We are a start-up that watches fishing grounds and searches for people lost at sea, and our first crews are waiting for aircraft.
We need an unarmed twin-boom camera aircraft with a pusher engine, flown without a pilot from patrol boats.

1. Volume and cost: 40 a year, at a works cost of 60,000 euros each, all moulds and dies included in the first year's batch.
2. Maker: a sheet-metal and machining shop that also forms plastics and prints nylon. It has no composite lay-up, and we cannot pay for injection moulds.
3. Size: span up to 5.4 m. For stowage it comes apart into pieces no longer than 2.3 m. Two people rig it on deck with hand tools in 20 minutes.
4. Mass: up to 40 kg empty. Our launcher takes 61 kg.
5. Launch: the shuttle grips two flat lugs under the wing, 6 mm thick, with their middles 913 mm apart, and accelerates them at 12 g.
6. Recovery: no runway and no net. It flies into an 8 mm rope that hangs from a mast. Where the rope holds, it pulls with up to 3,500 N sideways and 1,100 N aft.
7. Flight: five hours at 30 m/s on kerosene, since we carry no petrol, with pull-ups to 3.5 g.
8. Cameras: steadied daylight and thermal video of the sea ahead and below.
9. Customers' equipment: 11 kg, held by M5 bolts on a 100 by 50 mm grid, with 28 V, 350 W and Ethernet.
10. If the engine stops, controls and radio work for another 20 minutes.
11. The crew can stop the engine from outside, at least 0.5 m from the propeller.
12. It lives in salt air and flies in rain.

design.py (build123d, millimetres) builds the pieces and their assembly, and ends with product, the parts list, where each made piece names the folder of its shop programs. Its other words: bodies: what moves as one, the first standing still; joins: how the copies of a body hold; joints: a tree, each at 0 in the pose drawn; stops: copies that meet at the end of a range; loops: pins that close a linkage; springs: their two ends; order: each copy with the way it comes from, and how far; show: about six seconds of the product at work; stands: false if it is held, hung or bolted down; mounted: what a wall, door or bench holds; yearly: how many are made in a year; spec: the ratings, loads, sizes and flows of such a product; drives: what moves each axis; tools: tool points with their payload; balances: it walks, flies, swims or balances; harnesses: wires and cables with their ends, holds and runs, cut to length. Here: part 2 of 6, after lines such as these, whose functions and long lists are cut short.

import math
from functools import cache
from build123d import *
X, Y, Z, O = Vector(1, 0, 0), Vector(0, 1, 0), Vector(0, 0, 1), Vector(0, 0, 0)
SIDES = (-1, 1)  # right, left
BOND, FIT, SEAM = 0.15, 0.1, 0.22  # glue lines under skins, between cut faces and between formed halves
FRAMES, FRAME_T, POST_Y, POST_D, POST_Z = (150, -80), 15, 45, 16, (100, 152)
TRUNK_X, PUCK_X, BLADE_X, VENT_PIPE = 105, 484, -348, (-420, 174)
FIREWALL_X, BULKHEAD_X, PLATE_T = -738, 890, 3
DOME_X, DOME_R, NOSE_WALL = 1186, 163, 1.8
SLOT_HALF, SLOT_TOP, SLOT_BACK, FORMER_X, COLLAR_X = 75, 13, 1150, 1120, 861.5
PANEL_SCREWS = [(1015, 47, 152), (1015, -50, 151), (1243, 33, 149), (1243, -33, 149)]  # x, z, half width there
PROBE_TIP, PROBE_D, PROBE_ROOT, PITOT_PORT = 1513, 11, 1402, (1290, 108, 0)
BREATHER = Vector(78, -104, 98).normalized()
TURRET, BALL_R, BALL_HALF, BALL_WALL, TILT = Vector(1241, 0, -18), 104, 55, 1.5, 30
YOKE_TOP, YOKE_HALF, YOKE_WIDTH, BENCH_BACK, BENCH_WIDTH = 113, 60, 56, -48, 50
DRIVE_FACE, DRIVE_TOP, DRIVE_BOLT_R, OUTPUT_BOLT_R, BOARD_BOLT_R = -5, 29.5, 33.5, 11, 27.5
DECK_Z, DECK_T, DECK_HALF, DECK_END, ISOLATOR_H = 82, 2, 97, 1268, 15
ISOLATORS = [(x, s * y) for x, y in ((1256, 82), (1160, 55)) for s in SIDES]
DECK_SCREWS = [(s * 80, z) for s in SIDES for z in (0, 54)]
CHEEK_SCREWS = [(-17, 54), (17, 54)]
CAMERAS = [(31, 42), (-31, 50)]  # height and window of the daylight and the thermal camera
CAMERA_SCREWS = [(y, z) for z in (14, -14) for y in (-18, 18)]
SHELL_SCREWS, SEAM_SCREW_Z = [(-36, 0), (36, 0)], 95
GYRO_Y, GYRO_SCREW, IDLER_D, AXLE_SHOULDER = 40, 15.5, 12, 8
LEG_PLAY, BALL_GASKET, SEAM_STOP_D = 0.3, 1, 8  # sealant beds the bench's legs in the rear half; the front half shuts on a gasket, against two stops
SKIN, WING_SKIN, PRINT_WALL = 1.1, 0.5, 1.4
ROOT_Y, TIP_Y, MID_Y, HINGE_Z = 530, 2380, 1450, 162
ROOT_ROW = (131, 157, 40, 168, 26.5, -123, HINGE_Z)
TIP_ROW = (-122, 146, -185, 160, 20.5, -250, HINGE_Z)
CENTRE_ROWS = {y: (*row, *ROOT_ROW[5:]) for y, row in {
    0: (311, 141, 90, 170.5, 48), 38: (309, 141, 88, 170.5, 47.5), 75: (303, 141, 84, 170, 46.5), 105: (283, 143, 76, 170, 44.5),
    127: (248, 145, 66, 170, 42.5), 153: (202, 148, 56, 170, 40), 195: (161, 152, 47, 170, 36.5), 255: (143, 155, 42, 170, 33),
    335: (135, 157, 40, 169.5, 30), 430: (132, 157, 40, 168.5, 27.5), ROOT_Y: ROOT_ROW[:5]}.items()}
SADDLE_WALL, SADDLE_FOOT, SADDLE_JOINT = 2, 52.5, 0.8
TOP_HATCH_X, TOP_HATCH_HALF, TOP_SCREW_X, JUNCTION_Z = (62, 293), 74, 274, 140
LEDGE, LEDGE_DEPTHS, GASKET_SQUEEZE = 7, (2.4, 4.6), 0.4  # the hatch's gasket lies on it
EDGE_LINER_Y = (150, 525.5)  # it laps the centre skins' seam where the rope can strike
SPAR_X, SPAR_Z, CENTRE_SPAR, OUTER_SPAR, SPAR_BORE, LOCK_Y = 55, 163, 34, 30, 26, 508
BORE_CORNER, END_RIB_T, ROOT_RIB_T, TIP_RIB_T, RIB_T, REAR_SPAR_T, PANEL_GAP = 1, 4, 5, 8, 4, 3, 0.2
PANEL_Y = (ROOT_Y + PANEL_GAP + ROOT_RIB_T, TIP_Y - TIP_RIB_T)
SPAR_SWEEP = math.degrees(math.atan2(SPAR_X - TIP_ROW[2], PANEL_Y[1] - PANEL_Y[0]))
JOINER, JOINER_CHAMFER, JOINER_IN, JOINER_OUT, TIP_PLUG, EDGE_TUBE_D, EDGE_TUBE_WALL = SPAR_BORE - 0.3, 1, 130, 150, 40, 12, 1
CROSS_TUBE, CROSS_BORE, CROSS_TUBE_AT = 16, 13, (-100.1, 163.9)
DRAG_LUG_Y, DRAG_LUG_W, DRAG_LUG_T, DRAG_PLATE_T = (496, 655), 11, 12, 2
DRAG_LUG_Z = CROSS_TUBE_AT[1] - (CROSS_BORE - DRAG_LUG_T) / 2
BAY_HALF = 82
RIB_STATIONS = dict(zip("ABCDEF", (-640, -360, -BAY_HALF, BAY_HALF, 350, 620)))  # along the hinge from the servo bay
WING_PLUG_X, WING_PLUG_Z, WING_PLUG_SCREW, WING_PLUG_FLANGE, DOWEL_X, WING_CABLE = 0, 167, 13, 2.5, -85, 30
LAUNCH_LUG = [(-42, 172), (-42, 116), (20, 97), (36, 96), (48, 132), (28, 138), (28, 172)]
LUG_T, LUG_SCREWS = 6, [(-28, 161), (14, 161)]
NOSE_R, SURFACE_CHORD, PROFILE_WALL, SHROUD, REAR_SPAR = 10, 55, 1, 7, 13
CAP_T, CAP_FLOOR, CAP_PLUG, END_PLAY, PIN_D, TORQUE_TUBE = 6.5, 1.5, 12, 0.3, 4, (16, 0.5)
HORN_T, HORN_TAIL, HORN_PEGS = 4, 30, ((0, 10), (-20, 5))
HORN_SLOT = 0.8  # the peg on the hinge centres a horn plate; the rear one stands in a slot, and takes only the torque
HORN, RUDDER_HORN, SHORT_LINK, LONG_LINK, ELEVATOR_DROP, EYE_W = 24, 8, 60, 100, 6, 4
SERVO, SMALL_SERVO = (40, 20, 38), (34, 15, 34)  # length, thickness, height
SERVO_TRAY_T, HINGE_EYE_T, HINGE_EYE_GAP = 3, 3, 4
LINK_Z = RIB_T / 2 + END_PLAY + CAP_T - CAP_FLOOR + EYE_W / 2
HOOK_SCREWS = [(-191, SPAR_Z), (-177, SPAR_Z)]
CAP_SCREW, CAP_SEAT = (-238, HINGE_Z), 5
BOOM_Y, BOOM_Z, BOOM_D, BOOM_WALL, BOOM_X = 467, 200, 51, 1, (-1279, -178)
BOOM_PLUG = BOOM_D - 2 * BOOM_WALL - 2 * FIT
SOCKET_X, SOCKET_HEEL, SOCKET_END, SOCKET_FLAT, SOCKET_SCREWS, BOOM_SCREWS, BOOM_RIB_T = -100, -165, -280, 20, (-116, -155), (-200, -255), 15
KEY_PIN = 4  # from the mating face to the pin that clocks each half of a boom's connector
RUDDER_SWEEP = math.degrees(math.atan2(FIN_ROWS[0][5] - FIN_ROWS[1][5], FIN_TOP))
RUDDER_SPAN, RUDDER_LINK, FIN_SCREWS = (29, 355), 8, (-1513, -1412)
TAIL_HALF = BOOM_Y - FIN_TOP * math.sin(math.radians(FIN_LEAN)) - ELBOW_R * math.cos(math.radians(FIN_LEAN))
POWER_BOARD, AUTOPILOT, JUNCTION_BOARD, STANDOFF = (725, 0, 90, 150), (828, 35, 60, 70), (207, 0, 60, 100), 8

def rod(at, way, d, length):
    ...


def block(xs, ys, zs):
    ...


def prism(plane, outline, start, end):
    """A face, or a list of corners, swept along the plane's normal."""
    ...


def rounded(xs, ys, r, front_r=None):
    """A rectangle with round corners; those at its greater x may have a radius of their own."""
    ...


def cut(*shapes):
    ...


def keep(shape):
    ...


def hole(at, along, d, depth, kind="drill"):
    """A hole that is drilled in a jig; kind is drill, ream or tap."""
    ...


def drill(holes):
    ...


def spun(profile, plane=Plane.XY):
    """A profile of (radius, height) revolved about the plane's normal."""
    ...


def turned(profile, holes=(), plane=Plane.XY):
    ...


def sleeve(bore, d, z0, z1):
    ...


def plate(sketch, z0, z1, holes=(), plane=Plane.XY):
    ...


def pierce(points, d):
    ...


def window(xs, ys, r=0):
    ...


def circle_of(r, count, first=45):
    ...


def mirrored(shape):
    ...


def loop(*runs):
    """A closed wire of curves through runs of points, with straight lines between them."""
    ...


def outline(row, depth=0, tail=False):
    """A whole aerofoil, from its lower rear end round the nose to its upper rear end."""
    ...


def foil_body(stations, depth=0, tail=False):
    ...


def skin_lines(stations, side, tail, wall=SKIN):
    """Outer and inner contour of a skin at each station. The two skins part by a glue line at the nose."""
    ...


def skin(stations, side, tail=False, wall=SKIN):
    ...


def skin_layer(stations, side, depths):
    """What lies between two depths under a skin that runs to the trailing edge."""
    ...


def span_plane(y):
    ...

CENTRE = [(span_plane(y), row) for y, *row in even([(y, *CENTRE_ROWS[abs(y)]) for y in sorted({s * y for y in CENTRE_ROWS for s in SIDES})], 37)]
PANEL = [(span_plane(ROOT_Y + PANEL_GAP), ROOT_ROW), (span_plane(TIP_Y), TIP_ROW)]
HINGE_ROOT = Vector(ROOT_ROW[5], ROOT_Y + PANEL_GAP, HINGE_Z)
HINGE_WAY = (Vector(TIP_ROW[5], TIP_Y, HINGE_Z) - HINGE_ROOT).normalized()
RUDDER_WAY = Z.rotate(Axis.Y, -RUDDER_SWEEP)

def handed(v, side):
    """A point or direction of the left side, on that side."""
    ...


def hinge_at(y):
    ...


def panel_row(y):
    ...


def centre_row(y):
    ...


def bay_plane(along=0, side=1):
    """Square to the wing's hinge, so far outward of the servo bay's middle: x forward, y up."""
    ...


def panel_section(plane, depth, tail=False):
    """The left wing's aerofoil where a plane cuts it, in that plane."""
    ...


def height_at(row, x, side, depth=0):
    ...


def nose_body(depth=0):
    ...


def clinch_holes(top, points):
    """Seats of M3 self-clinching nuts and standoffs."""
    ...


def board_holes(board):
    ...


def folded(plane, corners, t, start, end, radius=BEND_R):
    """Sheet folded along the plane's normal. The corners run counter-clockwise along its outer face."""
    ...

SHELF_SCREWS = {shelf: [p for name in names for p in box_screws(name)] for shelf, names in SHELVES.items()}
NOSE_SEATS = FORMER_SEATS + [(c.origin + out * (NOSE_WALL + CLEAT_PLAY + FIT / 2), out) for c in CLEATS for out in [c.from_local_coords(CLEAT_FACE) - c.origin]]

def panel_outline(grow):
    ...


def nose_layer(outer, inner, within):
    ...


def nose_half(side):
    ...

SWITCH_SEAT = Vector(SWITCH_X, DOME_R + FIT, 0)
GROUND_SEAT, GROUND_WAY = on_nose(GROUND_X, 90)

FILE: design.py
NOSE_LEFT_HOLES = [hole(p + out, -out, 3.4, 5) for p, out in NOSE_SEATS] + [hole(SWITCH_SEAT, -Y, 16.2, 9), hole(GROUND_SEAT + GROUND_WAY * FIT, -GROUND_WAY, 16.2, 9)]


def make_nose_left():
    with BuildPart() as shell:  # seven screws free it for work on the turret
        add(nose_half(1))
        drill(NOSE_LEFT_HOLES)
    return shell.part


NOSE_RIGHT_HOLES = [hole(X * DOME_X + BREATHER * (DOME_R + 0.5), -BREATHER, 8.2, 8)]


def make_nose_right():
    with BuildPart() as shell:
        add(nose_half(-1))
        cut(prism(Plane.XZ, panel_outline(0), 80, 200))
        drill(NOSE_RIGHT_HOLES)
    return shell.part


def make_panel_frame():
    with BuildPart() as frame:
        add(nose_layer(NOSE_WALL + BOND, NOSE_WALL + 4, prism(Plane.XZ, panel_outline(7) - panel_outline(-17), 80, 200)))
        add([rod((x, 6 - half, z), Y, 9, 6) for x, z, half in PANEL_SCREWS] + [rod((x, -half - 3, z), Y, 9, 10) & nose_body(NOSE_WALL + 1) for x, z, half in PANEL_SCREWS])
        cut(*[rod((x, -half - 3, z), Y, 1.7, 20) for x, z, half in PANEL_SCREWS])
    return frame.part


def make_side_panel():
    scoops = [rounded((1204, 1244), zs, 3, 11) for zs in ((5, 29), (-29, -5))]
    with BuildPart() as panel:
        add(nose_layer(0, NOSE_WALL, prism(Plane.XZ, panel_outline(-0.8), 80, 200)))
        add(nose_layer(1, 10, prism(Plane.XZ, rounded((1202, 1234), (-31, 31), 3, 11), 80, 200)))
        cut(*[prism(Plane.XZ, Pos(-12, 0) * s & s, 80, 200) & prism(Plane.XY, [(1200, -149), (1236, -156), (1236, -170), (1200, -170)], -40, 40) for s in scoops])
        cut(*[rod((x, -half - 3, z), Y, 2.4, 10) for x, z, half in PANEL_SCREWS])
        cut(*[rod((x, 0.6 - half, z), -Y, 4.6, 6) for x, z, half in PANEL_SCREWS])
    return panel.part


PROBE_HEEL = 1362


def make_probe_plate():
    """It closes the top of the turret's slot, and leads the probe's pressure round the ball."""
    def plan(tip, z):
        return Wire.make_polygon([(x, y, z) for x, y in ((1290, -74.8), (1328, -74.8), (tip, -9), (tip, 9), (1328, 74.8), (1290, 74.8))])
    with BuildPart() as crescent:
        add(Solid.make_loft([plan(PROBE_ROOT - 5, -12), plan(PROBE_ROOT, -8), plan(PROBE_ROOT, 7), plan(1362, SLOT_TOP + 0.5)], True))
        keep(prism(Plane.YZ, rounded((BOND - SLOT_HALF + 0.1, SLOT_HALF - BOND - 0.1), (-50, SLOT_TOP - BOND), 19), 1280, 1410))
        add(block((PITOT_PORT[0], 1335), (-115, 115), (-10, 6)) & nose_body(NOSE_WALL + BOND))
        with Locations(TURRET):
            Sphere(BALL_R + 2, rotation=(0, 0, 180), mode=Mode.SUBTRACT)
        way = [Vector(PROBE_HEEL - 3, 0, 0), Vector(1349, 42, 0), Vector(1316, 80, 0), Vector(PITOT_PORT) + X * 7]
        cut(*[rod(a, b - a, 3.9, (b - a).length + 1) for a, b in zip(way, way[1:])])
        cut(rod((PROBE_HEEL, 0, 0), X, PROBE_D + 0.2, 50), rod((PROBE_HEEL - 6, 0, 0), X, 7, 7), rod(Vector(PITOT_PORT) - X, X, 4.1, 10))
    return crescent.part


AIR_PROBE = [(2, PROBE_HEEL), (PROBE_D / 2, PROBE_HEEL), (PROBE_D / 2, PROBE_TIP - 4), (3, PROBE_TIP), (2, PROBE_TIP)]


def make_air_probe():
    return turned(AIR_PROBE, plane=Plane.YZ)


DECK_ROOT, DECK_START, DECK_TAB = BULKHEAD_X + PLATE_T, BULKHEAD_X + 14, 68
DECK_SIDE = [(DECK_START, DECK_Z), (DECK_START, 62), (DECK_ROOT - 1, 62), (DECK_ROOT - 1, -12), (930, -12), (DECK_END, 62), (DECK_END, DECK_Z)]
DECK_WINDOWS = [((1167, 1400), (-74, 74), 64)]
TURRET_DECK_HOLES = clinch_holes(DECK_Z, SHELF_SCREWS["Turret deck"])


def make_turret_deck():
    with BuildPart() as deck:
        add(folded(Plane.YZ, [(DECK_HALF, -12), (DECK_HALF, DECK_Z), (-DECK_HALF, DECK_Z), (-DECK_HALF, -12)], DECK_T, DECK_START, DECK_END))
        for s in SIDES:
            add(folded(Plane.XY, [(DECK_START + 1, s * DECK_HALF), (DECK_ROOT, s * DECK_HALF), (DECK_ROOT, s * DECK_TAB)][::s], DECK_T, -12, 62))
        keep(prism(Plane.XZ, DECK_SIDE, -110, 110))
        cut(*[prism(Plane.XY, rounded(*w), 70, 90) for w in DECK_WINDOWS])
        cut(*[rod((*p, 70), Z, 4.5, 20) for p in ISOLATORS], *[rod((BULKHEAD_X, *p), X, 4.5, 7) for p in DECK_SCREWS])
        drill(TURRET_DECK_HOLES)
    return deck.part


# ---------------------------------------------------------------- turret
DRIVE_BOLTS, OUTPUT_BOLTS, BOARD_BOLTS = circle_of(DRIVE_BOLT_R, 4), circle_of(OUTPUT_BOLT_R, 4), circle_of(BOARD_BOLT_R, 2, 90)
TURRET_MOUNT_HOLES = [hole((TURRET.X + x, y, PLATE_T), -Z, 3, 4.5, "tap") for x, y in DRIVE_BOLTS]


def make_turret_mount():
    with BuildSketch() as mount:
        Polygon((1150, -64), (1250, -92), (1265, -92), (1279, -30), (1279, 30), (1265, 92), (1250, 92), (1150, 64), align=None)
        fillet(mount.vertices(), 8)
        pierce([(TURRET.X, 0)], 46.2)
        pierce(ISOLATORS, 4.5)
        window((1163, 1196), (-40, 40), 10)
    return plate(mount.sketch, 0, PLATE_T, TURRET_MOUNT_HOLES)


# Seats of a 30 x 42 x 7 bearing and a 50 x 8 frameless motor
DRIVE_HOUSING = [(19.5, -2.5), (22.5, -2.5), (23, -2), (23, 0), (37.5, 0), (37.5, 3), (30, 3), (30, DRIVE_TOP), (25.5, DRIVE_TOP), (25.025, DRIVE_TOP - 0.5),
                 (25.025, 13.5), (23.8, 13.5), (23.8, 8), (21.5, 8), (21.015, 7.5), (21.015, 0), (19.5, 0)]
DRIVE_HOUSING_HOLES = [hole((*p, 0), Z, 3.4, 5) for p in DRIVE_BOLTS] + [hole((*p, DRIVE_TOP), -Z, 2.5, 6, "tap") for p in BOARD_BOLTS]
DRIVE_SHAFT = [(7, DRIVE_FACE), (16.5, DRIVE_FACE), (16.5, 0), (14.985, 0), (14.985, 7), (14.3, 7), (14.3, 8.6), (14.985, 8.6), (14.985, 13), (14.5, 13.5), (12.985, 13.5), (12.985, 27.5), (12.5, 28), (7, 28)]
DRIVE_SHAFT_HOLES = [hole((*p, DRIVE_FACE), Z, 3, 7.5, "tap") for p in OUTPUT_BOLTS]


def make_drive_housing():
    return turned(DRIVE_HOUSING, DRIVE_HOUSING_HOLES)


def make_drive_shaft():
    return turned(DRIVE_SHAFT, DRIVE_SHAFT_HOLES)


YOKE_EYE, YOKE_BEND, YOKE_CABLE_D = 39, 24, 8
YOKE_SHOULDER = Vector(0, YOKE_HALF, YOKE_TOP) - (Y + Z) * (YOKE_BEND + PLATE_T)
DRIVER_HOLES = circle_of(OUTPUT_BOLT_R, 4, 45 - TILT)  # a screwdriver's way to the tilt shaft
PAN_YOKE_HOLES = ([hole((x, YOKE_HALF, z), -Y, 3, 4.5, "tap") for x, z in DRIVE_BOLTS] + [hole((x, s * YOKE_HALF, z), Y * -s, 3, 4.5, "tap") for x, z in CHEEK_SCREWS for s in SIDES]
                  + [hole((0, -YOKE_HALF, 0), Y, IDLER_D - 0.01, 8, "ream")])


def make_pan_yoke():
    with BuildSketch() as arm:
        Circle(YOKE_EYE)
        Rectangle(YOKE_WIDTH, YOKE_TOP + 5, align=(Align.CENTER, Align.MIN))
    with BuildPart() as yoke:
        add(folded(Plane.YZ, [(YOKE_HALF, -45), (YOKE_HALF, YOKE_TOP), (-YOKE_HALF, YOKE_TOP), (-YOKE_HALF, -45)], PLATE_T, -45, 45, YOKE_BEND))
        extrude(Plane.XZ * arm.sketch, 70, both=True, mode=Mode.INTERSECT)
        cut(rod(O, Y, 46.2, 70), rod(YOKE_SHOULDER, Y + Z, YOKE_CABLE_D, 40), rod(Z * 100, Z, 12, 20), *[rod((*p, 100), Z, 3.4, 20) for p in OUTPUT_BOLTS], *[rod((x, 0, z), -Y, 5, 70) for x, z in DRIVER_HOLES])
        cut(block((-45, 45), (-70, 0), (-45, -17)))  # the idler arm ends just past its bearing
        drill(PAN_YOKE_HOLES)
    return yoke.part


CAMERA_BENCH_HOLES = ([hole((0, -BALL_HALF, 0), Y, 3, 4.5, "tap")] + [hole((BENCH_BACK, *p), X, 3, 4.5, "tap") for p in SHELL_SCREWS]
                      + [hole((BENCH_BACK, GYRO_Y, s * GYRO_SCREW), X, 2.5, 4.5, "tap") for s in SIDES])


def bench_leg(grow):
    half = BENCH_WIDTH / 2 + grow
    return Face(Wire([Edge.make_three_point_arc((0, -half), (half, 0), (0, half)), *Wire.make_polygon([(0, half), (BENCH_BACK - 1, half), (BENCH_BACK - 1, -half), (0, -half)], close=False).edges()]))


def make_camera_bench():
    with BuildPart() as bench:
        add(folded(Plane.XY, [(30, BALL_HALF), (BENCH_BACK, BALL_HALF), (BENCH_BACK, -BALL_HALF), (30, -BALL_HALF)], PLATE_T, -30, 30))
        keep(prism(Plane.XZ, bench_leg(0), -60, 60))
        cut(rod(O, Y, 12, 60), *[rod((x, 0, z), Y * s, d, 60) for x, z in OUTPUT_BOLTS for s, d in ((1, 3.4), (-1, 5))], *[rod((0, *p), -X, 3.4, 60) for p in CAMERA_SCREWS])
        drill(CAMERA_BENCH_HOLES)
    return bench.part


WINDOW_X = 76


def ball_half(way):
    outside = Solid.make_sphere(BALL_R, Plane(O, X * -way, Y))
    with BuildPart() as room:
        add(Solid.make_sphere(BALL_R - BALL_WALL, Plane(O, X * -way, Y)))
        keep(block((-110, 110), (BALL_WALL - BALL_HALF, BALL_HALF - BALL_WALL), (-110, 110)))
        cut(*[block((-18, 60), (-4.5, 4.5), (s * (SEAM_SCREW_Z - 4.5), s * 110)) for s in SIDES])
        cut(*([rod((WINDOW_X - 2, 0, z), X, d + 4, 40) for z, d in CAMERAS] if way > 0 else [rod((BENCH_BACK, *p), -X, 9.5, 60) for p in SHELL_SCREWS + CAMERA_SCREWS]))
    with BuildPart() as half:
        add(outside)
        keep(block((0, way * 110), (-BALL_HALF, BALL_HALF), (-110, 110)))
        cut(room.part)
        cut(*[prism(Plane.XZ, bench_leg(BALL_GASKET if way > 0 else LEG_PLAY), s * 50, s * 60) for s in SIDES])
    return half.part


SEAM_INSERTS = [hole((0, 0, s * SEAM_SCREW_Z), -X, 4, 11) for s in SIDES]


def screw_wells(seats, way):
    cut(*[rod(p, way, 3.4, 5) for p in seats])
    cut(*[rod(Vector(p) + way * 3, way, 6.5, 70) for p in seats])


def make_ball_front():
    with BuildPart() as half:
        add(ball_half(1))
        with BuildSketch(Plane.YZ):  # room for the gasket
            Circle(BALL_R + 1)
            pierce([(0, s * SEAM_SCREW_Z) for s in SIDES], SEAM_STOP_D)
        extrude(amount=BALL_GASKET, mode=Mode.SUBTRACT)
        cut(*[spun([(0, WINDOW_X - 5), (d / 2 - 2, WINDOW_X - 5), (d / 2 - 2, WINDOW_X), (d / 2 + 0.3, WINDOW_X), (d / 2 + 0.3, 110), (0, 110)], Plane(Z * z, Y, X)) for z, d in CAMERAS])
        screw_wells([h["at"] for h in SEAM_INSERTS], X)
    return half.part


def make_ball_rear():
    with BuildPart() as half:
        add(ball_half(-1))
        screw_wells([(BENCH_BACK, *p) for p in SHELL_SCREWS + CAMERA_SCREWS], -X)
        drill(SEAM_INSERTS)
    return half.part


def make_yoke_cheek():
    inside = YOKE_HALF - PLATE_T
    with BuildPart() as room:
        add(Solid.make_sphere(BALL_R - BALL_WALL, Plane(O, -Y, Z)))
        cut(*[rod((x, YOKE_HALF, z), Y, 9.5, 50) for x, z in CHEEK_SCREWS])
    with BuildPart() as cheek:
        add(Solid.make_sphere(BALL_R, Plane(O, -Y, Z)))
        keep(block((-110, 110), (inside, 110), (-110, 110)))
        cut(room.part)
        cut(block((-YOKE_WIDTH / 2 - 0.3, YOKE_WIDTH / 2 + 0.3), (0, YOKE_HALF + 0.2), (65, 110)), block((-6, 6), (0, YOKE_HALF + 10), (65, 110)))
        cut(*[rod((x, inside, z), Y, 3.4, 10) for x, z in CHEEK_SCREWS])
        cut(*[rod((x, YOKE_HALF + 3, z), Y, 6.5, 50) for x, z in CHEEK_SCREWS])
    return cheek.part


# ---------------------------------------------------------------- centre wing
def top_hatch_outline(grow):
    (x0, x1), half = TOP_HATCH_X, TOP_HATCH_HALF + grow
    return rounded((x0 - grow, x1 + grow), (-half, half), 40 + grow, 42 + grow)


def square(x, z, size):
    return (x - size / 2, x + size / 2), (z - size / 2, z + size / 2)


LUG_Y = BOOM_Y - BOOM_RIB_T / 2 - LUG_T / 2
UPPER_WINDOWS = [top_hatch_outline(0)] + [rounded((-200, -45), (s * BOOM_Y - 19, s * BOOM_Y + 19), 8.5) for s in SIDES]
LOWER_WINDOWS = ([rounded((TRUNK_X - 22, TRUNK_X + 22), (-22, 22), 15)] + [rounded((-44, 50), (s * LUG_Y - 3.6, s * LUG_Y + 3.6), 3.2) for s in SIDES]
                 + [rounded((-163, -62), (s * BOOM_Y - 8.3, s * BOOM_Y + 8.3), 4) for s in SIDES])
BOLT_PLUGS, BOLT_PLUG_WAY = [Vector(FRAMES[1], s * POST_Y, 187.5) for s in SIDES], Z.rotate(Axis.Y, -17.6)  # over the rear wing bolts
CENTRE_UPPER_HOLES = [hole((SPAR_X, s * LOCK_Y, 215), -Z, 18.5, 42) for s in SIDES] + [hole(p + BOLT_PLUG_WAY, -BOLT_PLUG_WAY, 16, 9) for p in BOLT_PLUGS]
CENTRE_LOWER_HOLES = [hole((x, s * POST_Y, 115), Z, POST_D + 2, 42) for s in SIDES for x in FRAMES] + [hole((CROSS_TUBE_AT[0], s * LOCK_Y, 145), Z, 10.5, 12) for s in SIDES]


def trimmed(shell, windows, holes=()):
    with BuildPart() as piece:
        add(shell)
        if windows:
            cut(*[prism(Plane.XY, w, -50, 250) for w in windows])
        if holes:
            drill(holes)
    return piece.part


def make_centre_upper():
    return trimmed(skin(CENTRE, 1, True), UPPER_WINDOWS, CENTRE_UPPER_HOLES)


def make_centre_lower():
    return trimmed(skin(CENTRE, -1, True), LOWER_WINDOWS, CENTRE_LOWER_HOLES)


TOP_SCREW_Z = 168
TONGUE_TIP = Vector(TOP_HATCH_X[0] + 2, 0, height_at(CENTRE_ROWS[0], TOP_HATCH_X[0] + 2, 1, LEDGE_DEPTHS[1] + 0.2))


def make_top_hatch():
    with BuildPart() as hatch:
        add(skin(CENTRE, 1, True, PRINT_WALL))
        keep(prism(Plane.XY, top_hatch_outline(-0.8), 150, 250))
        add(rod((TOP_SCREW_X, 0, TOP_SCREW_Z - 4), Z, 22, 40) & Pos(0, 0, -0.6) * foil_body(CENTRE, 0, True))
        add(rod((TOP_SCREW_X, 0, JUNCTION_Z), Z, 12, TOP_SCREW_Z - JUNCTION_Z - 1))
        cut(block((TOP_SCREW_X + 4.2, TOP_SCREW_X + 7), (-6, 6), (JUNCTION_Z, JUNCTION_Z + 8)))  # its post swings past the frame
        tongue = [(0, 0), (0, -4.5), (14, -4.5), (14, 4.7), (7, 4.5), (7, -2)]  # it hooks under the frame
        add(prism(Plane.XZ, [(TONGUE_TIP.X + x, TONGUE_TIP.Z + z) for x, z in tongue], -16, 16))
        cut(rod((TOP_SCREW_X, 0, 130), Z, 5.5, 60), rod((TOP_SCREW_X, 0, TOP_SCREW_Z), Z, 18, 30))
    return hatch.part


def make_hatch_frame():
    with BuildPart() as frame:
        add(skin_layer(CENTRE, 1, (SKIN + BOND, LEDGE_DEPTHS[1])))
        keep(prism(Plane.XY, top_hatch_outline(LEDGE) - top_hatch_outline(-LEDGE), 143, 250))
        cut(skin(CENTRE, 1, True, LEDGE_DEPTHS[0]) & prism(Plane.XY, top_hatch_outline(0), 143, 250))
    return frame.part


def tube_section(x, z, size, bore, play=0):
    """The outside of an extruded square tube."""
    return rounded(*square(x, z, size + 2 * play), (size - bore) / 2 + BORE_CORNER + play)


def box_tube(size, y0, y1, bore=SPAR_BORE):
    return prism(Plane.XZ, tube_section(0, 0, size, bore) - tube_section(0, 0, bore, bore), -y1, -y0)


CENTRE_SPAR_HALF = ROOT_Y - END_RIB_T
CENTRE_SPAR_HOLES = [hole((0, s * LOCK_Y, CENTRE_SPAR / 2), -Z, 8.2, CENTRE_SPAR + 3) for s in SIDES]
SPAR_WINDOW, CROSS_TUBE_WINDOW = tube_section(SPAR_X, SPAR_Z, CENTRE_SPAR, SPAR_BORE, FIT), tube_section(*CROSS_TUBE_AT, CROSS_TUBE, CROSS_BORE, FIT)


def make_centre_spar():
    with BuildPart() as spar:
        add(box_tube(CENTRE_SPAR, -CENTRE_SPAR_HALF, CENTRE_SPAR_HALF))
        drill(CENTRE_SPAR_HOLES)
    return spar.part


KEEL_SEAT = POST_Z[1] + 20
CROSS_TUBE_HOLES = [hole((0, s * LOCK_Y, -CROSS_TUBE / 2), Z, 5.3, CROSS_TUBE + 3) for s in SIDES]
KEEL_BEAM_HOLES = [hole((x, 0, KEEL_SEAT), -Z, 8.5, 25) for x in FRAMES]


def make_cross_tube():
    with BuildPart() as tube:
        add(box_tube(CROSS_TUBE, -CENTRE_SPAR_HALF, CENTRE_SPAR_HALF, CROSS_BORE))
        drill(CROSS_TUBE_HOLES)
    return tube.part


def make_drag_plate():
    with BuildSketch() as tie:  # it takes the cross tube's thrust to the rear wing bolts
        add(rounded((CROSS_TUBE_AT[0] - CROSS_TUBE / 2, FRAMES[1] + 14), (-95, 95), 5))
        pierce([(FRAMES[1], s * POST_Y) for s in SIDES], 8.5)
    return plate(tie.sketch, KEEL_SEAT, KEEL_SEAT + DRAG_PLATE_T)


def make_keel_beam():
    front, rear, low = FRAMES[0] + 12, FRAMES[1] - 12, POST_Z[1]
    with BuildSketch() as beam:
        Polygon((rear, low), (-30, low), (25, 135), (85, 135), (125, low), (front, low), (front, KEEL_SEAT), (125, KEEL_SEAT), (85, 191), (25, 191), (-30, KEEL_SEAT), (rear, KEEL_SEAT), align=None)
        cut(SPAR_WINDOW)
    return plate(beam.sketch, -FRAME_T / 2, FRAME_T / 2, KEEL_BEAM_HOLES, Plane.XZ)


@cache
def make_edge_liner_left():
    lower, upper = ([[inner[:4] for _, inner in skin_lines(CENTRE, side, True, SKIN + BOND + depth)] for depth in (0, 2.5)] for side in SIDES)
    with BuildPart() as liner:
        add(Solid.make_loft([loop(a[::-1], b, d[::-1], c) for a, c, b, d in zip(*lower, *upper)]))
        keep(block((0, 400), EDGE_LINER_Y, (100, 250)))
    return liner.part


def make_edge_liner_right():
    return mirrored(make_edge_liner_left())


def rib_face(points, rear):
    """A rib's outline, cut square at its rear."""
    return Face(loop(points)) - Face(Wire.make_polygon([(rear, -400), (rear, 400), (rear - 400, 400), (rear - 400, -400)]))


def centre_rib(y):
    nose, *row = CENTRE_ROWS[y]
    with BuildSketch() as rib:  # its nose stands back from the swept skin
        add(rib_face(outline((nose - 2.5, *row), SKIN + BOND, True)[1:-1], -138))
        cut(SPAR_WINDOW, CROSS_TUBE_WINDOW)
        window((-46, 22), (153, 180), 12)
        if y < EDGE_LINER_Y[0]:
            window((92, 170), (150, 190), 16)
        else:
            window((nose - 18, nose), (120, 220))
    return plate(rib.sketch, -RIB_T / 2, RIB_T / 2, plane=Plane.XZ)


def make_inner_rib():
    return centre_rib(105)


def make_middle_rib():
    return centre_rib(255)


WING_PLUG_SCREWS = [WING_PLUG_X + s * WING_PLUG_SCREW for s in SIDES]
END_RIB_HOLES = [hole((x, END_RIB_T / 2, WING_PLUG_Z), -Y, 3, 6, "tap") for x in WING_PLUG_SCREWS] + [hole((DOWEL_X, END_RIB_T / 2, SPAR_Z), -Y, 6.1, 7)]


def joint_openings():
    """The ways of joiner, drag lug and connector through the two ribs of a wing's joint."""
    window(*square(SPAR_X, SPAR_Z, SPAR_BORE + 2 * FIT))
    with Locations((CROSS_TUBE_AT[0], DRAG_LUG_Z)):
        Rectangle(DRAG_LUG_W + 2 * BOND, DRAG_LUG_T + 2 * BOND, mode=Mode.SUBTRACT)
    pierce([(WING_PLUG_X, WING_PLUG_Z)], 16.2)
    window((-68, -22), (156, 176), 9)
    pierce([(97, SPAR_Z)], 22)


def make_end_rib():
    with BuildSketch() as rib:
        add(rib_face(outline(ROOT_ROW, SKIN + BOND, True)[1:-1], -155))
        joint_openings()
    return plate(rib.sketch, -END_RIB_T / 2, END_RIB_T / 2, END_RIB_HOLES, Plane.XZ)


SOCKET_SEATS = (144, 163)
BOOM_RIB_HOLES = ([hole((x, 0, BOOM_Z - SOCKET_FLAT), -Z, 6.6, BOOM_Z - SOCKET_FLAT - seat + 4) for x, seat in zip(SOCKET_SCREWS, SOCKET_SEATS)]
                  + [hole((x, BOOM_RIB_T / 2, z), -Y, 6, BOOM_RIB_T + 2.5, "tap") for x, z in LUG_SCREWS])


def make_boom_rib():
    top, (belly, heel) = BOOM_Z - SOCKET_FLAT, SOCKET_SEATS
    with BuildSketch() as rib:  # its belly passes through the lower skin where the boom's moment is greatest
        add(rib_face(outline(centre_row(BOOM_Y + BOOM_RIB_T / 2), SKIN + BOND, True)[1:-1], -76))
        Polygon((-164, heel), (-148, heel), (-124, belly), (-84, belly), (-62, 150), (-62, top), (-164, top), align=None)
        window((-170, -35), (top, 200))
        window((95, 140), (130, 200))
        cut(SPAR_WINDOW, CROSS_TUBE_WINDOW)
        pierce([(-6, 169)], 20)
    return plate(rib.sketch, -BOOM_RIB_T / 2, BOOM_RIB_T / 2, BOOM_RIB_HOLES, Plane.XZ)


def make_launch_lug():
    with BuildSketch() as lug:
        Polygon(*LAUNCH_LUG, align=None)
        fillet(lug.vertices(), 3)
        pierce(LUG_SCREWS, 6.6)
        window((-17, 5), (159, 190), 8)
    return plate(lug.sketch, -LUG_T / 2, LUG_T / 2, plane=Plane.XZ)


BOOM_SOCKET = [(11, SOCKET_X), (BOOM_D / 2, SOCKET_X), (BOOM_D / 2, BOOM_X[1]), (BOOM_PLUG / 2, BOOM_X[1]), (BOOM_PLUG / 2, SOCKET_END + 1), (BOOM_PLUG / 2 - 1, SOCKET_END),
               (20.5, SOCKET_END), (20.5, -175), (11, -165)]
BOOM_SOCKET_HOLES = ([hole((x, 0, -SOCKET_FLAT), Z, 6, 12, "tap") for x in SOCKET_SCREWS] + [hole((x, 0, -BOOM_PLUG / 2), Z, 4, 6, "tap") for x in BOOM_SCREWS]
                     + [hole((SOCKET_END + KEY_PIN, 0, -BOOM_PLUG / 2), Z, 2.05, 6)])


def make_boom_socket():
    with BuildPart() as socket:
        add(spun(BOOM_SOCKET, Plane.YZ))
        cut(block((SOCKET_HEEL, -90), (-30, 30), (-30, -SOCKET_FLAT)))
        drill(BOOM_SOCKET_HOLES)
    return socket.part


def fairing_body(depth):
    wires = []
    for t in map(math.radians, range(0, 81, 10)):
        wires.append(Wire.make_circle((BOOM_D / 2 - depth) * math.cos(t), Plane((SOCKET_X + FIT - depth + (125 - depth) * math.sin(t), BOOM_Y, BOOM_Z - 12 * math.sin(t) ** 4), -Z, X)))
    return Solid.make_loft(wires)


@cache
def make_boom_fairing_left():
    with BuildPart() as fairing:
        add(fairing_body(0))
        cut(fairing_body(SADDLE_WALL))
        cut(Pos(0, 0, BOND) * foil_body(CENTRE, 0, True))
        cut(block((-110, -60), (BOOM_Y - 12, BOOM_Y + 12), (170, BOOM_Z - SOCKET_FLAT + 2)))
    return fairing.part


def make_boom_fairing_right():
    return mirrored(make_boom_fairing_left())


LOCK_CUP = [(4.3, 0), (9, 0), (9, 14), (6.9, 14), (6.9, 1), (4.3, 1)]


def make_lock_cup():
    return turned(LOCK_CUP)


JUNCTION_DECK_HOLES = [hole((*p, JUNCTION_Z), -Z, 4.2, 6) for p in board_holes(JUNCTION_BOARD)] + [hole((TOP_SCREW_X, 0, JUNCTION_Z), -Z, 6.4, 6)]


def make_junction_deck():
    half = 105 - RIB_T - FIT
    with BuildSketch() as deck:
        Polygon((172, -half), (240, -half), (244, -40), (286, -14), (286, 14), (244, 40), (240, half), (172, half), align=None)
        window((190, 226), (-36, 36), 10)
        pierce([(206, s * 74) for s in SIDES], 36)
    return plate(deck.sketch, JUNCTION_Z - PLATE_T, JUNCTION_Z, JUNCTION_DECK_HOLES)


# ---------------------------------------------------------------- control surfaces
def teardrop(depth=0, tail=SURFACE_CHORD):
    """The control surfaces' section about their hinge, as corners."""
    flank = math.asin((NOSE_R - 0.8) / SURFACE_CHORD)
    r, reach = NOSE_R - depth, math.pi / 2 + flank
    end = (r - tail * math.sin(flank)) / math.cos(flank)
    return [(-tail, -end)] + [(r * math.cos(t), r * math.sin(t)) for t in (reach * (i / 9 - 1) for i in range(19))] + [(-tail, end)]


def rear_cell(depth):
    (front, high), (rear, low) = teardrop(depth, 9.2 + depth - PROFILE_WALL)[-1], teardrop(depth, 47)[-1]
    return [(front, -high), (front, high), (rear, low), (rear, -low)]


PROFILE_BORE = circle_of(TORQUE_TUBE[0] / 2 + 0.12, 28)
BAY_GAP = RIB_T / 2 + END_PLAY
FLAP_SPAN, AILERON_SPAN = ((hinge_at(y) - hinge_at(MID_Y)).length - BAY_GAP - 0.6 for y in PANEL_Y)
ELEVATOR_SPAN, CAP_BOSS = TAIL_HALF - BAY_GAP - END_PLAY, 4
PROFILE_LENGTHS = {name: round(span - CAP_T - 2 - CAP_BOSS, 1) for name, span in (("flap", FLAP_SPAN), ("aileron", AILERON_SPAN), ("elevator", ELEVATOR_SPAN))}
HALF_LENGTHS = {name: (PROFILE_LENGTHS[name] - HINGE_EYE_GAP) / 2 for name in ("flap", "aileron")}
RUDDER_ENDS = tuple((h - RUDDER_LINK) / RUDDER_WAY.Z for h in RUDDER_SPAN)


def profile(z0, z1):
    with BuildSketch() as section:
        Polygon(*teardrop(), align=None)
        Polygon(*PROFILE_BORE, align=None, mode=Mode.SUBTRACT)
        Polygon(*rear_cell(PROFILE_WALL), align=None, mode=Mode.SUBTRACT)
    return plate(section.sketch, z0, z1)


def make_flap():
    return profile(0, HALF_LENGTHS["flap"])


def make_aileron():
    return profile(0, HALF_LENGTHS["aileron"])


def make_elevator():
    return profile(0, PROFILE_LENGTHS["elevator"])


def level_slab(z0, z1):
    """What lies between two level cuts of a rudder, whose hinge is swept."""
    return prism(Plane.XZ, [(x, z - x * math.tan(math.radians(RUDDER_SWEEP))) for x, z in ((-70, z0), (20, z0), (20, z1), (-70, z1))], -20, 20)


def make_rudder():
    with BuildPart() as rudder:
        add(profile(0, RUDDER_ENDS[1] + 30))
        keep(level_slab(RUDDER_ENDS[0] + 2, RUDDER_ENDS[1] - 2))
    return rudder.part


def torque_tube(name):
    return sleeve(TORQUE_TUBE[0] - 2 * TORQUE_TUBE[1], TORQUE_TUBE[0], CAP_PLUG + 0.5, PROFILE_LENGTHS[name] - CAP_PLUG - 0.5)


def make_flap_tube():
    return torque_tube("flap")


def make_aileron_tube():
    return torque_tube("aileron")


def make_hinge_eye():
    with BuildPart() as eye:  # a third hinge round the torque tube makes the surface follow the bending wing
        extrude(rounded((-NOSE_R, REAR_SPAR - 1), (-NOSE_R, NOSE_R), NOSE_R - 0.1), HINGE_EYE_T / 2, both=True)
        add([block((x, REAR_SPAR - FIT), (-8, 8), (-half, half)) for x, half in ((0, HINGE_EYE_T / 2), (NOSE_R + 0.7, 15))])
        cut(rod(Z * -5, Z, TORQUE_TUBE[0] + 0.3, 10))
    return eye.part


def plugs(z0, z1):
    return [rod(Z * z0, Z, TORQUE_TUBE[0] - 0.1, z1 - z0), prism(Plane.XY, rear_cell(PROFILE_WALL + BOND), z0, z1) & block((-30, 0), (-9, 9), (z0, z1))]


HORN_PLATE_HOLES = [hole((0, HORN, HORN_T / 2), -Z, 2.5, HORN_T + 1.5, "tap")]


def make_horn_plate():
    with BuildSketch() as horn:
        Polygon(*teardrop(0, HORN_TAIL), align=None)
        Polygon((-20, 0), (5, 0), (4, HORN), (-3.4, HORN + 2), align=None)
        with Locations((0, HORN)):
            Circle(4.2)
        (hinge_x, hinge_d), (rear_x, rear_d) = HORN_PEGS
        pierce([(hinge_x, 0)], hinge_d + 2 * FIT)
        with Locations((rear_x, 0)):
            SlotCenterToCenter(HORN_SLOT, rear_d + 2 * FIT, mode=Mode.SUBTRACT)
    return plate(horn.sketch, -HORN_T / 2, HORN_T / 2, HORN_PLATE_HOLES)


def make_horn_cap():
    with BuildPart() as cap:  # two pegs key the horn plate; the one on the hinge stands proud as a thrust face
        add(prism(Plane.XY, teardrop(), -CAP_FLOOR - HORN_T, 0))
        cut(block((-HORN_TAIL - BOND, 20), (-20, 20), (-CAP_T, -CAP_FLOOR)))
        add([rod(X * x, -Z, d, CAP_FLOOR + HORN_T if x else CAP_T) for x, d in HORN_PEGS] + plugs(0, CAP_PLUG))
        cut(rod(Z * -CAP_T, Z, PIN_D + 0.2, CAP_T + CAP_PLUG))
    return cap.part


def make_end_cap():
    with BuildPart() as cap:
        add([prism(Plane.XY, teardrop(), 0, 2), rod(O, Z, 8, 2 + CAP_BOSS), *plugs(-CAP_PLUG, 0)])
        cut(rod(Z * -CAP_PLUG, Z, PIN_D + 0.2, 30))
    return cap.part


RUDDER_SHAFT_D, RUDDER_BUSH_D, RUDDER_BUSH, STOCK_TOP, STOCK_PIN = 8, 10, (8, 20), 34, 30
STOCK_R, STOCK_HORN = RUDDER_SHAFT_D / 2 - 0.015, (EYE_W / 2, EYE_W / 2 + HORN_T)
RUDDER_STOCK = [(0, STOCK_HORN[0]), (RUDDER_HORN + 3.5, STOCK_HORN[0]), (RUDDER_HORN + 3.5, STOCK_HORN[1]), (STOCK_R, STOCK_HORN[1]), (STOCK_R, STOCK_TOP - 0.5), (STOCK_R - 0.5, STOCK_TOP), (0, STOCK_TOP)]
RUDDER_STOCK_HOLES = [hole((0, RUDDER_HORN, STOCK_HORN[0]), Z, 2.5, HORN_T + 1.5, "tap"), hole((0, STOCK_R, STOCK_PIN), -Y, 2.05, RUDDER_SHAFT_D + 1.5)]


def make_rudder_stock():
    return turned(RUDDER_STOCK, RUDDER_STOCK_HOLES)

def make_rudder_foot():
    foot = RUDDER_ENDS[0]
    with BuildPart() as cap:
        add(prism(Plane.XY, teardrop(), 0, 60) & level_slab(foot, foot + 2))
        add([p & level_slab(foot + 1, foot + 2 + CAP_PLUG) for p in plugs(0, 60)])
        add(rod(Z * (RUDDER_BUSH[1] + 0.2), Z, RUDDER_BUSH_D + 1, 4))
        cut(rod(O, Z, RUDDER_SHAFT_D + FIT, 60), rod((0, -NOSE_R, STOCK_PIN), Y, 2.1, 2 * NOSE_R))
    return cap.part


def make_rudder_head():
    head = RUDDER_ENDS[1]
    with BuildPart() as cap:
        add(prism(Plane.XY, teardrop(), head - 30, head + 30) & level_slab(head - 2, head))
        add([p & level_slab(head - 2 - CAP_PLUG, head - 1) for p in plugs(head - 30, head + 30)] + [rod(Z * (head - 2), Z, 7, 3.9)])
        cut(rod(Z * (head - 30), Z, PIN_D + 0.2, 60))
    return cap.part


def servo_holes(size):
    length, thickness, height = size
    return [(x, z) for x in (-thickness / 2 - 3.5, length - thickness / 2 + 3.5) for z in (7, height - 7)]


SERVO_FACE = LINK_Z - 1
TRAY_X, TRAY_TAB, COVER_SCREW = (-18, 38), (0, 24), (29, 68)
SERVO_TRAY_HOLES = [hole((x, s * y, 0), Z, 3, 4.5, "tap") for s in SIDES for x, y in [(x, SERVO_FACE + z) for x, z in servo_holes(SERVO)] + [COVER_SCREW]]


def make_servo_tray():
    with BuildSketch() as tray:
        add(rounded(TRAY_X, (RIB_T / 2 - BAY_HALF + FIT, BAY_HALF - RIB_T / 2 - FIT), 2))
        add(rounded(TRAY_TAB, (-BAY_HALF - RIB_T / 2, BAY_HALF + RIB_T / 2), 1))
        pierce([(10, s * 28) for s in SIDES], 24)
    return plate(tray.sketch, 0, SERVO_TRAY_T, SERVO_TRAY_HOLES)


def tray_slot(reach, drop, xs, open_top=False):
    low = SERVO[1] / 2 - drop
    window((reach + xs[0] - FIT, reach + xs[1] + FIT), (low - FIT, 50 if open_top else low + SERVO_TRAY_T + FIT))


# ---------------------------------------------------------------- outer wings
SPAR_WAY = Y.rotate(Axis.Z, SPAR_SWEEP)
SPAR_ROOT = Vector(SPAR_X, PANEL_Y[0], SPAR_Z)
EDGE_TUBE = [Vector(row[0] - WING_SKIN - EDGE_TUBE_D / 2 - back, y, row[1] + up) for y, back, up in zip(PANEL_Y, (0.2, 0.3), (-0.15, 0.55)) for row in [panel_row(y)]]
BAY_PLAN = Pos(*tuple(hinge_at(MID_Y))[:2]) * Rot(0, 0, math.degrees(math.atan2(-HINGE_WAY.X, HINGE_WAY.Y)))


def bay_window(grow):
    return BAY_PLAN * rounded((SHORT_LINK - 22 - grow, SHORT_LINK + 42 + grow), (-77 - grow, 77 + grow), 6 + grow)


def crossing(plane, at, way):
    p = plane.to_local_coords(at + way * ((plane.origin - at).dot(plane.z_dir) / way.dot(plane.z_dir)))
    return p.X, p.Y


@cache
def make_wing_upper_left():
    return trimmed(skin(PANEL, 1, wall=WING_SKIN), [])


@cache
def make_wing_lower_left():
    return trimmed(skin(PANEL, -1, wall=WING_SKIN), [bay_window(0), HORN_NOTCH])


HORN_NOTCH = BAY_PLAN * rounded((-5, 12.5), (-14, 14), 3.5)


def make_wing_upper_right():
    return mirrored(make_wing_upper_left())


def make_wing_lower_right():
    return mirrored(make_wing_lower_left())


SPAR_LENGTH = (PANEL_Y[1] - PANEL_Y[0]) / SPAR_WAY.Y
OUTER_SPAR_HOLES = [hole((OUTER_SPAR / 2, y, 0), -X, 18, OUTER_SPAR + 7) for y in range(1060, 1800, 48)]


def make_outer_spar():
    lean = math.tan(math.radians(SPAR_SWEEP))
    with BuildPart() as spar:
        add(box_tube(OUTER_SPAR, -10, SPAR_LENGTH + 10))
        keep(prism(Plane.XY, [(x, y - x * lean) for x, y in ((-20, 0), (20, 0), (20, SPAR_LENGTH), (-20, SPAR_LENGTH))], -20, 20))
        drill(OUTER_SPAR_HOLES)
    return spar.part


JOINER_PLAN = [tuple(p)[:2] for s in SIDES for across in [SPAR_WAY.cross(Z) * s] for p in [
    Vector(s * (JOINER / 2 - 2), -JOINER_IN), Vector(s * JOINER / 2, 8 - JOINER_IN), Vector(s * JOINER / 2, s * JOINER / 2 * math.tan(math.radians(SPAR_SWEEP / 2))),
    SPAR_WAY * (JOINER_OUT - 8) + across * JOINER / 2, SPAR_WAY * JOINER_OUT + across * (JOINER / 2 - 2)][::s]]
JOINER_POCKETS = [(0, -y) for y in (70, 92, 114)] + [tuple(SPAR_WAY * y)[:2] for y in (68, 90, 112, 134)]
JOINER_HOLES = [hole((0, LOCK_Y - PANEL_Y[0], JOINER / 2), -Z, 8, JOINER + 3, "tap")]  # threaded up to both faces, which keeps the lock bolt's bending arm short


def make_joiner():
    with BuildPart() as joiner:
        with BuildSketch():
            Polygon(*JOINER_PLAN, align=None)
        extrude(amount=JOINER / 2, both=True)
        chamfer(joiner.edges().filter_by(Axis.Z, reverse=True), JOINER_CHAMFER)
        cut(*[rod((*p, -JOINER), Z, 16, 2 * JOINER) for p in JOINER_POCKETS])
        drill(JOINER_HOLES)
    return joiner.part


TIP_PLUG_HOLES = [hole((X * (x - TIP_ROW[2])).rotate(Axis.Z, -SPAR_SWEEP), (-Y).rotate(Axis.Z, -SPAR_SWEEP), 5, 11, "tap") for x, _ in HOOK_SCREWS]
TIP_PLUG_BAR = [tuple(Vector(JOINER / 2, s * (JOINER / 2 - JOINER_CHAMFER)).rotate(Axis.Z, 90 * k))[:2] for k in range(4) for s in SIDES]


def make_tip_plug():
    lean = JOINER * math.tan(math.radians(SPAR_SWEEP))
    with BuildPart() as plug:
        add(prism(Plane.XZ, TIP_PLUG_BAR, -lean, TIP_PLUG))
        cut(prism(Plane.XY, [(-JOINER, lean), (JOINER, -lean), (JOINER, JOINER), (-JOINER, JOINER)], -JOINER, JOINER))
        drill(TIP_PLUG_HOLES)
    return plug.part


EDGE_LENGTH = round((EDGE_TUBE[1] - EDGE_TUBE[0]).length - 3)


def make_edge_tube():
    return sleeve(EDGE_TUBE_D - 2 * EDGE_TUBE_WALL, EDGE_TUBE_D, 0, EDGE_LENGTH)


HINGE_ARM = 6


def make_rear_spar():
    ends = [(y - s * FIT - MID_Y + x * HINGE_WAY.X) / HINGE_WAY.Y for s, y, x in zip(SIDES, PANEL_Y, (REAR_SPAR, REAR_SPAR + REAR_SPAR_T))]
    heights = [[(along, Face(loop(panel_section(bay_plane(along), WING_SKIN + BOND))).intersect(Edge.make_line((REAR_SPAR, 0), (REAR_SPAR, s * 40)))[0].length * s)
                for along in (ends[0], 0, ends[1])][::-s] for s in SIDES]
    with BuildSketch() as web:
        Polygon(*heights[0], *heights[1], align=None)
        window((-RIB_T / 2 - FIT, RIB_T / 2 + FIT), (-HINGE_ARM - FIT, HINGE_ARM + FIT))
    return plate(web.sketch, -REAR_SPAR_T / 2, REAR_SPAR_T / 2)


DRAG_LUG_HOLES = [hole((CROSS_TUBE_AT[0], LOCK_Y, DRAG_LUG_T / 2), -Z, 5, DRAG_LUG_T + 2, "tap")]


def make_drag_lug():
    """Its tongue plugs into the cross tube, and its tail is bonded along the rear spar."""
    x, half, (tip, tail), root = CROSS_TUBE_AT[0], DRAG_LUG_W / 2, DRAG_LUG_Y, PANEL_Y[0] + FIT
    web = lambda y: hinge_at(y).X + (REAR_SPAR + REAR_SPAR_T + FIT) / HINGE_WAY.Y
    with BuildSketch() as lug:
        Polygon((x - half + 1.5, tip), (x + half - 1.5, tip), (x + half, tip + 4), (x + half, root), (x + 9, root), (x + 9, root + 10), (web(tail) + 5, tail), (web(tail), tail),
                (web(root), root), (x - half, root), (x - half, tip + 4), align=None)
    return plate(lug.sketch, -DRAG_LUG_T / 2, DRAG_LUG_T / 2, DRAG_LUG_HOLES)


def under_skin(y, aft, side):
    """The glue line under a skin of the left wing, at that share of the way from the spar to the hinge."""
    spar = SPAR_X + (y - PANEL_Y[0]) * SPAR_WAY.X / SPAR_WAY.Y
    x = spar + (hinge_at(y).X - spar) * aft
    return Vector(x, y, side * min(side * height_at(panel_row(y), x + s * RIB_T / 2, side, WING_SKIN + FIT) for s in SIDES))


# Two strips bond the skins to the spar, and a stringer halves the upper skin's widest panel: skin, depth of the ribs' notches, ends
STRIPS = {name: (side, notch, under_skin(PANEL_Y[0] + 1, aft, side), under_skin(end, aft, side))
          for name, side, notch, aft, end in (("Upper strip", 1, 3, 0, 1795), ("Lower strip", -1, 3, 0, PANEL_Y[1] - 1), ("Stringer", 1, 8, 0.5, 1365))}


def strip(name):
    side, notch, start, end = STRIPS[name]
    along = lambda p: math.hypot(p.X - start.X, p.Y - start.Y)
    feet = [(along(p), p.Z - notch if name == "Stringer" else SPAR_Z + side * (OUTER_SPAR / 2 + FIT)) for p in (start, end)]
    with BuildSketch() as web:
        Polygon(*[*feet, (along(end), end.Z), (0, start.Z)][::side], align=None)
        for plane in map(bay_plane, (0, *RIB_STATIONS.values()) if name != "Stringer" else ()):
            p = plane.from_local_coords(crossing(plane, start, end - start))
            window((along(p) - RIB_T / 2 - 0.3, along(p) + RIB_T / 2 + 0.3), sorted((p.Z - side * notch, SPAR_Z)))
    return plate(web.sketch, -RIB_T / 2, RIB_T / 2)


def make_upper_strip():
    return strip("Upper strip")


def make_lower_strip():
    return strip("Lower strip")


def make_stringer():
    return strip("Stringer")


def panel_rib(along):
    """The outline of a rib square to the hinge, with the ways of spar, strips and leading edge tube."""
    plane = bay_plane(along)
    tube, spar = crossing(plane, EDGE_TUBE[0], EDGE_TUBE[1] - EDGE_TUBE[0]), crossing(plane, SPAR_ROOT, SPAR_WAY)
    with BuildSketch() as rib:
        add(rib_face(panel_section(bay_plane(along + RIB_T / 2), WING_SKIN + BOND), REAR_SPAR + REAR_SPAR_T + FIT))
        for side, notch, start, end in STRIPS.values():
            x, z = crossing(plane, start, end - start)
            if plane.from_local_coords((x, z)).Y < end.Y:
                window((x - RIB_T / 2 - 0.25, x + RIB_T / 2 + 0.25), sorted((z - side * (notch + FIT), side * 50)))
        window((tube[0] - 1.5, tube[0] + 20), (-50, 50))
        pierce([tube], EDGE_TUBE_D + 2 * BOND)
        window((spar[0] - OUTER_SPAR / 2 - 0.25, spar[0] + OUTER_SPAR / 2 + 0.25), square(*spar, OUTER_SPAR + 2 * FIT)[1], 3)
        pierce([(spar[0] + 34, spar[1] - 1)], 18)
    return rib.sketch, spar[0]


def wing_rib(letter):
    along = RIB_STATIONS[letter]
    face, spar = panel_rib(along)
    with BuildSketch() as rib:
        add(face)
        window((WING_CABLE - 6, spar - 24), (-7, 5), 5.5)
        if abs(along) == BAY_HALF:
            tray_slot(SHORT_LINK, 0, TRAY_TAB)
    return plate(rib.sketch, -RIB_T / 2, RIB_T / 2)


def make_rib_a():
    return wing_rib("A")


def make_rib_b():
    return wing_rib("B")


def make_rib_c():
    return wing_rib("C")


def make_rib_d():
    return wing_rib("D")


def make_rib_e():
    return wing_rib("E")


def make_rib_f():
    return wing_rib("F")


PIN_PRESS = 0.02
HINGE_RIB_HOLES = TAIL_HINGE_RIB_HOLES = [hole(Z * RIB_T / 2, -Z, PIN_D - PIN_PRESS, RIB_T + 2, "ream")]


def make_hinge_rib():
    with BuildSketch() as rib:
        add([panel_rib(0)[0], rounded((-HINGE_ARM, 24), (-HINGE_ARM, HINGE_ARM), HINGE_ARM - 0.5, 1)])
        tray_slot(SHORT_LINK, 0, TRAY_X, True)
        pierce([(WING_CABLE, -1)], 12)
        cut(rounded((SHORT_LINK - 24, SHORT_LINK + 44), (-40, -12), 1) - Face(loop(panel_section(bay_plane(RIB_T / 2), SKIN + BOND))))  # room for the servo cover
    return plate(rib.sketch, -RIB_T / 2, RIB_T / 2, HINGE_RIB_HOLES)


def closing_rib(y):
    """A streamwise rib: inside the skins ahead of the shroud, flush with the control surface behind it."""
    plane, hinge = span_plane(y), hinge_at(y)
    with BuildSketch() as rib:
        add(Face(loop(panel_section(plane, WING_SKIN + BOND))))
        with Locations((hinge.X, hinge.Z)):
            Polygon((-SURFACE_CHORD, -1.2), (0, 0.5 - NOSE_R), (12, 2.5 - NOSE_R), (12, NOSE_R - 2.5), (0, NOSE_R - 0.5), (-SURFACE_CHORD, 1.2), align=None)
    return rib.sketch


def root_rib_holes(side):
    face = HINGE_ROOT.Y
    return [*(hole(handed((x, face, WING_PLUG_Z), side), Y * side, 3, 7, "tap") for x in WING_PLUG_SCREWS), hole(handed((DOWEL_X, face, SPAR_Z), side), Y * side, 6 - PIN_PRESS, 8, "ream"),
            hole(handed(HINGE_ROOT, side), handed(HINGE_WAY, side), PIN_D - PIN_PRESS, 8, "ream")]


def root_rib(side):
    with BuildSketch() as rib:
        add(closing_rib(PANEL_Y[0]))
        joint_openings()
    return plate(rib.sketch, *sorted((-side * HINGE_ROOT.Y, -side * PANEL_Y[0])), root_rib_holes(side), Plane.XZ)


def make_root_rib_left():
    return root_rib(1)


def make_root_rib_right():
    return root_rib(-1)


def tip_rib_holes(side):
    return [*(hole((x, side * TIP_Y, z), Y * -side, 5.3, 11) for x, z in HOOK_SCREWS), hole((CAP_SCREW[0], side * TIP_Y, CAP_SCREW[1]), Y * -side, 4, 10, "tap"),
            hole(handed(hinge_at(TIP_Y), side), -handed(HINGE_WAY, side), PIN_D - PIN_PRESS, 11, "ream")]


LAMP_CABLE = (TIP_ROW[5] + WING_CABLE, HINGE_Z - 1)


def tip_rib(side):
    with BuildSketch() as rib:
        add(closing_rib(TIP_Y))
        pierce([LAMP_CABLE], 10)
    return plate(rib.sketch, *sorted((-side * TIP_Y, -side * PANEL_Y[1])), tip_rib_holes(side), Plane.XZ)


def make_tip_rib_left():
    return tip_rib(1)


def make_tip_rib_right():
    return tip_rib(-1)


COVER_SEAT = 4  # the screw heads' height over the hinge line


@cache
def make_servo_cover_left():
    posts = [(BAY_PLAN * Pos(SHORT_LINK + COVER_SCREW[0], s * COVER_SCREW[1], 130)).position for s in SIDES]
    with BuildPart() as cover:
        add(skin(PANEL, -1))
        keep(prism(Plane.XY, bay_window(-0.4), 100, 200))
        add([rod(p, Z, 9.5, HINGE_Z + SERVO[1] / 2 - p.Z) & foil_body(PANEL, 0.7) for p in posts])
        cut(*[prism(Plane.XY, BAY_PLAN * rounded((SHORT_LINK - 30, SHORT_LINK + 20), (s * 8.5 - 6, s * 8.5 + 6), 3), 100, 200) for s in SIDES])
        cut(*[rod(p, Z, 3.4, 60) for p in posts])
        cut(*[rod(p, Z, 6.5, HINGE_Z + COVER_SEAT - p.Z) for p in posts])
    return cover.part


def make_servo_cover_right():
    return mirrored(make_servo_cover_left())


LAMP_X, LAMP_Y = -181, TIP_Y + 34


def lamp_outline(grow):
    return Face(Wire([Edge.make_ellipse(40 + grow, 16 + grow, Plane((LAMP_X, HINGE_Z - 1, 0)))]))
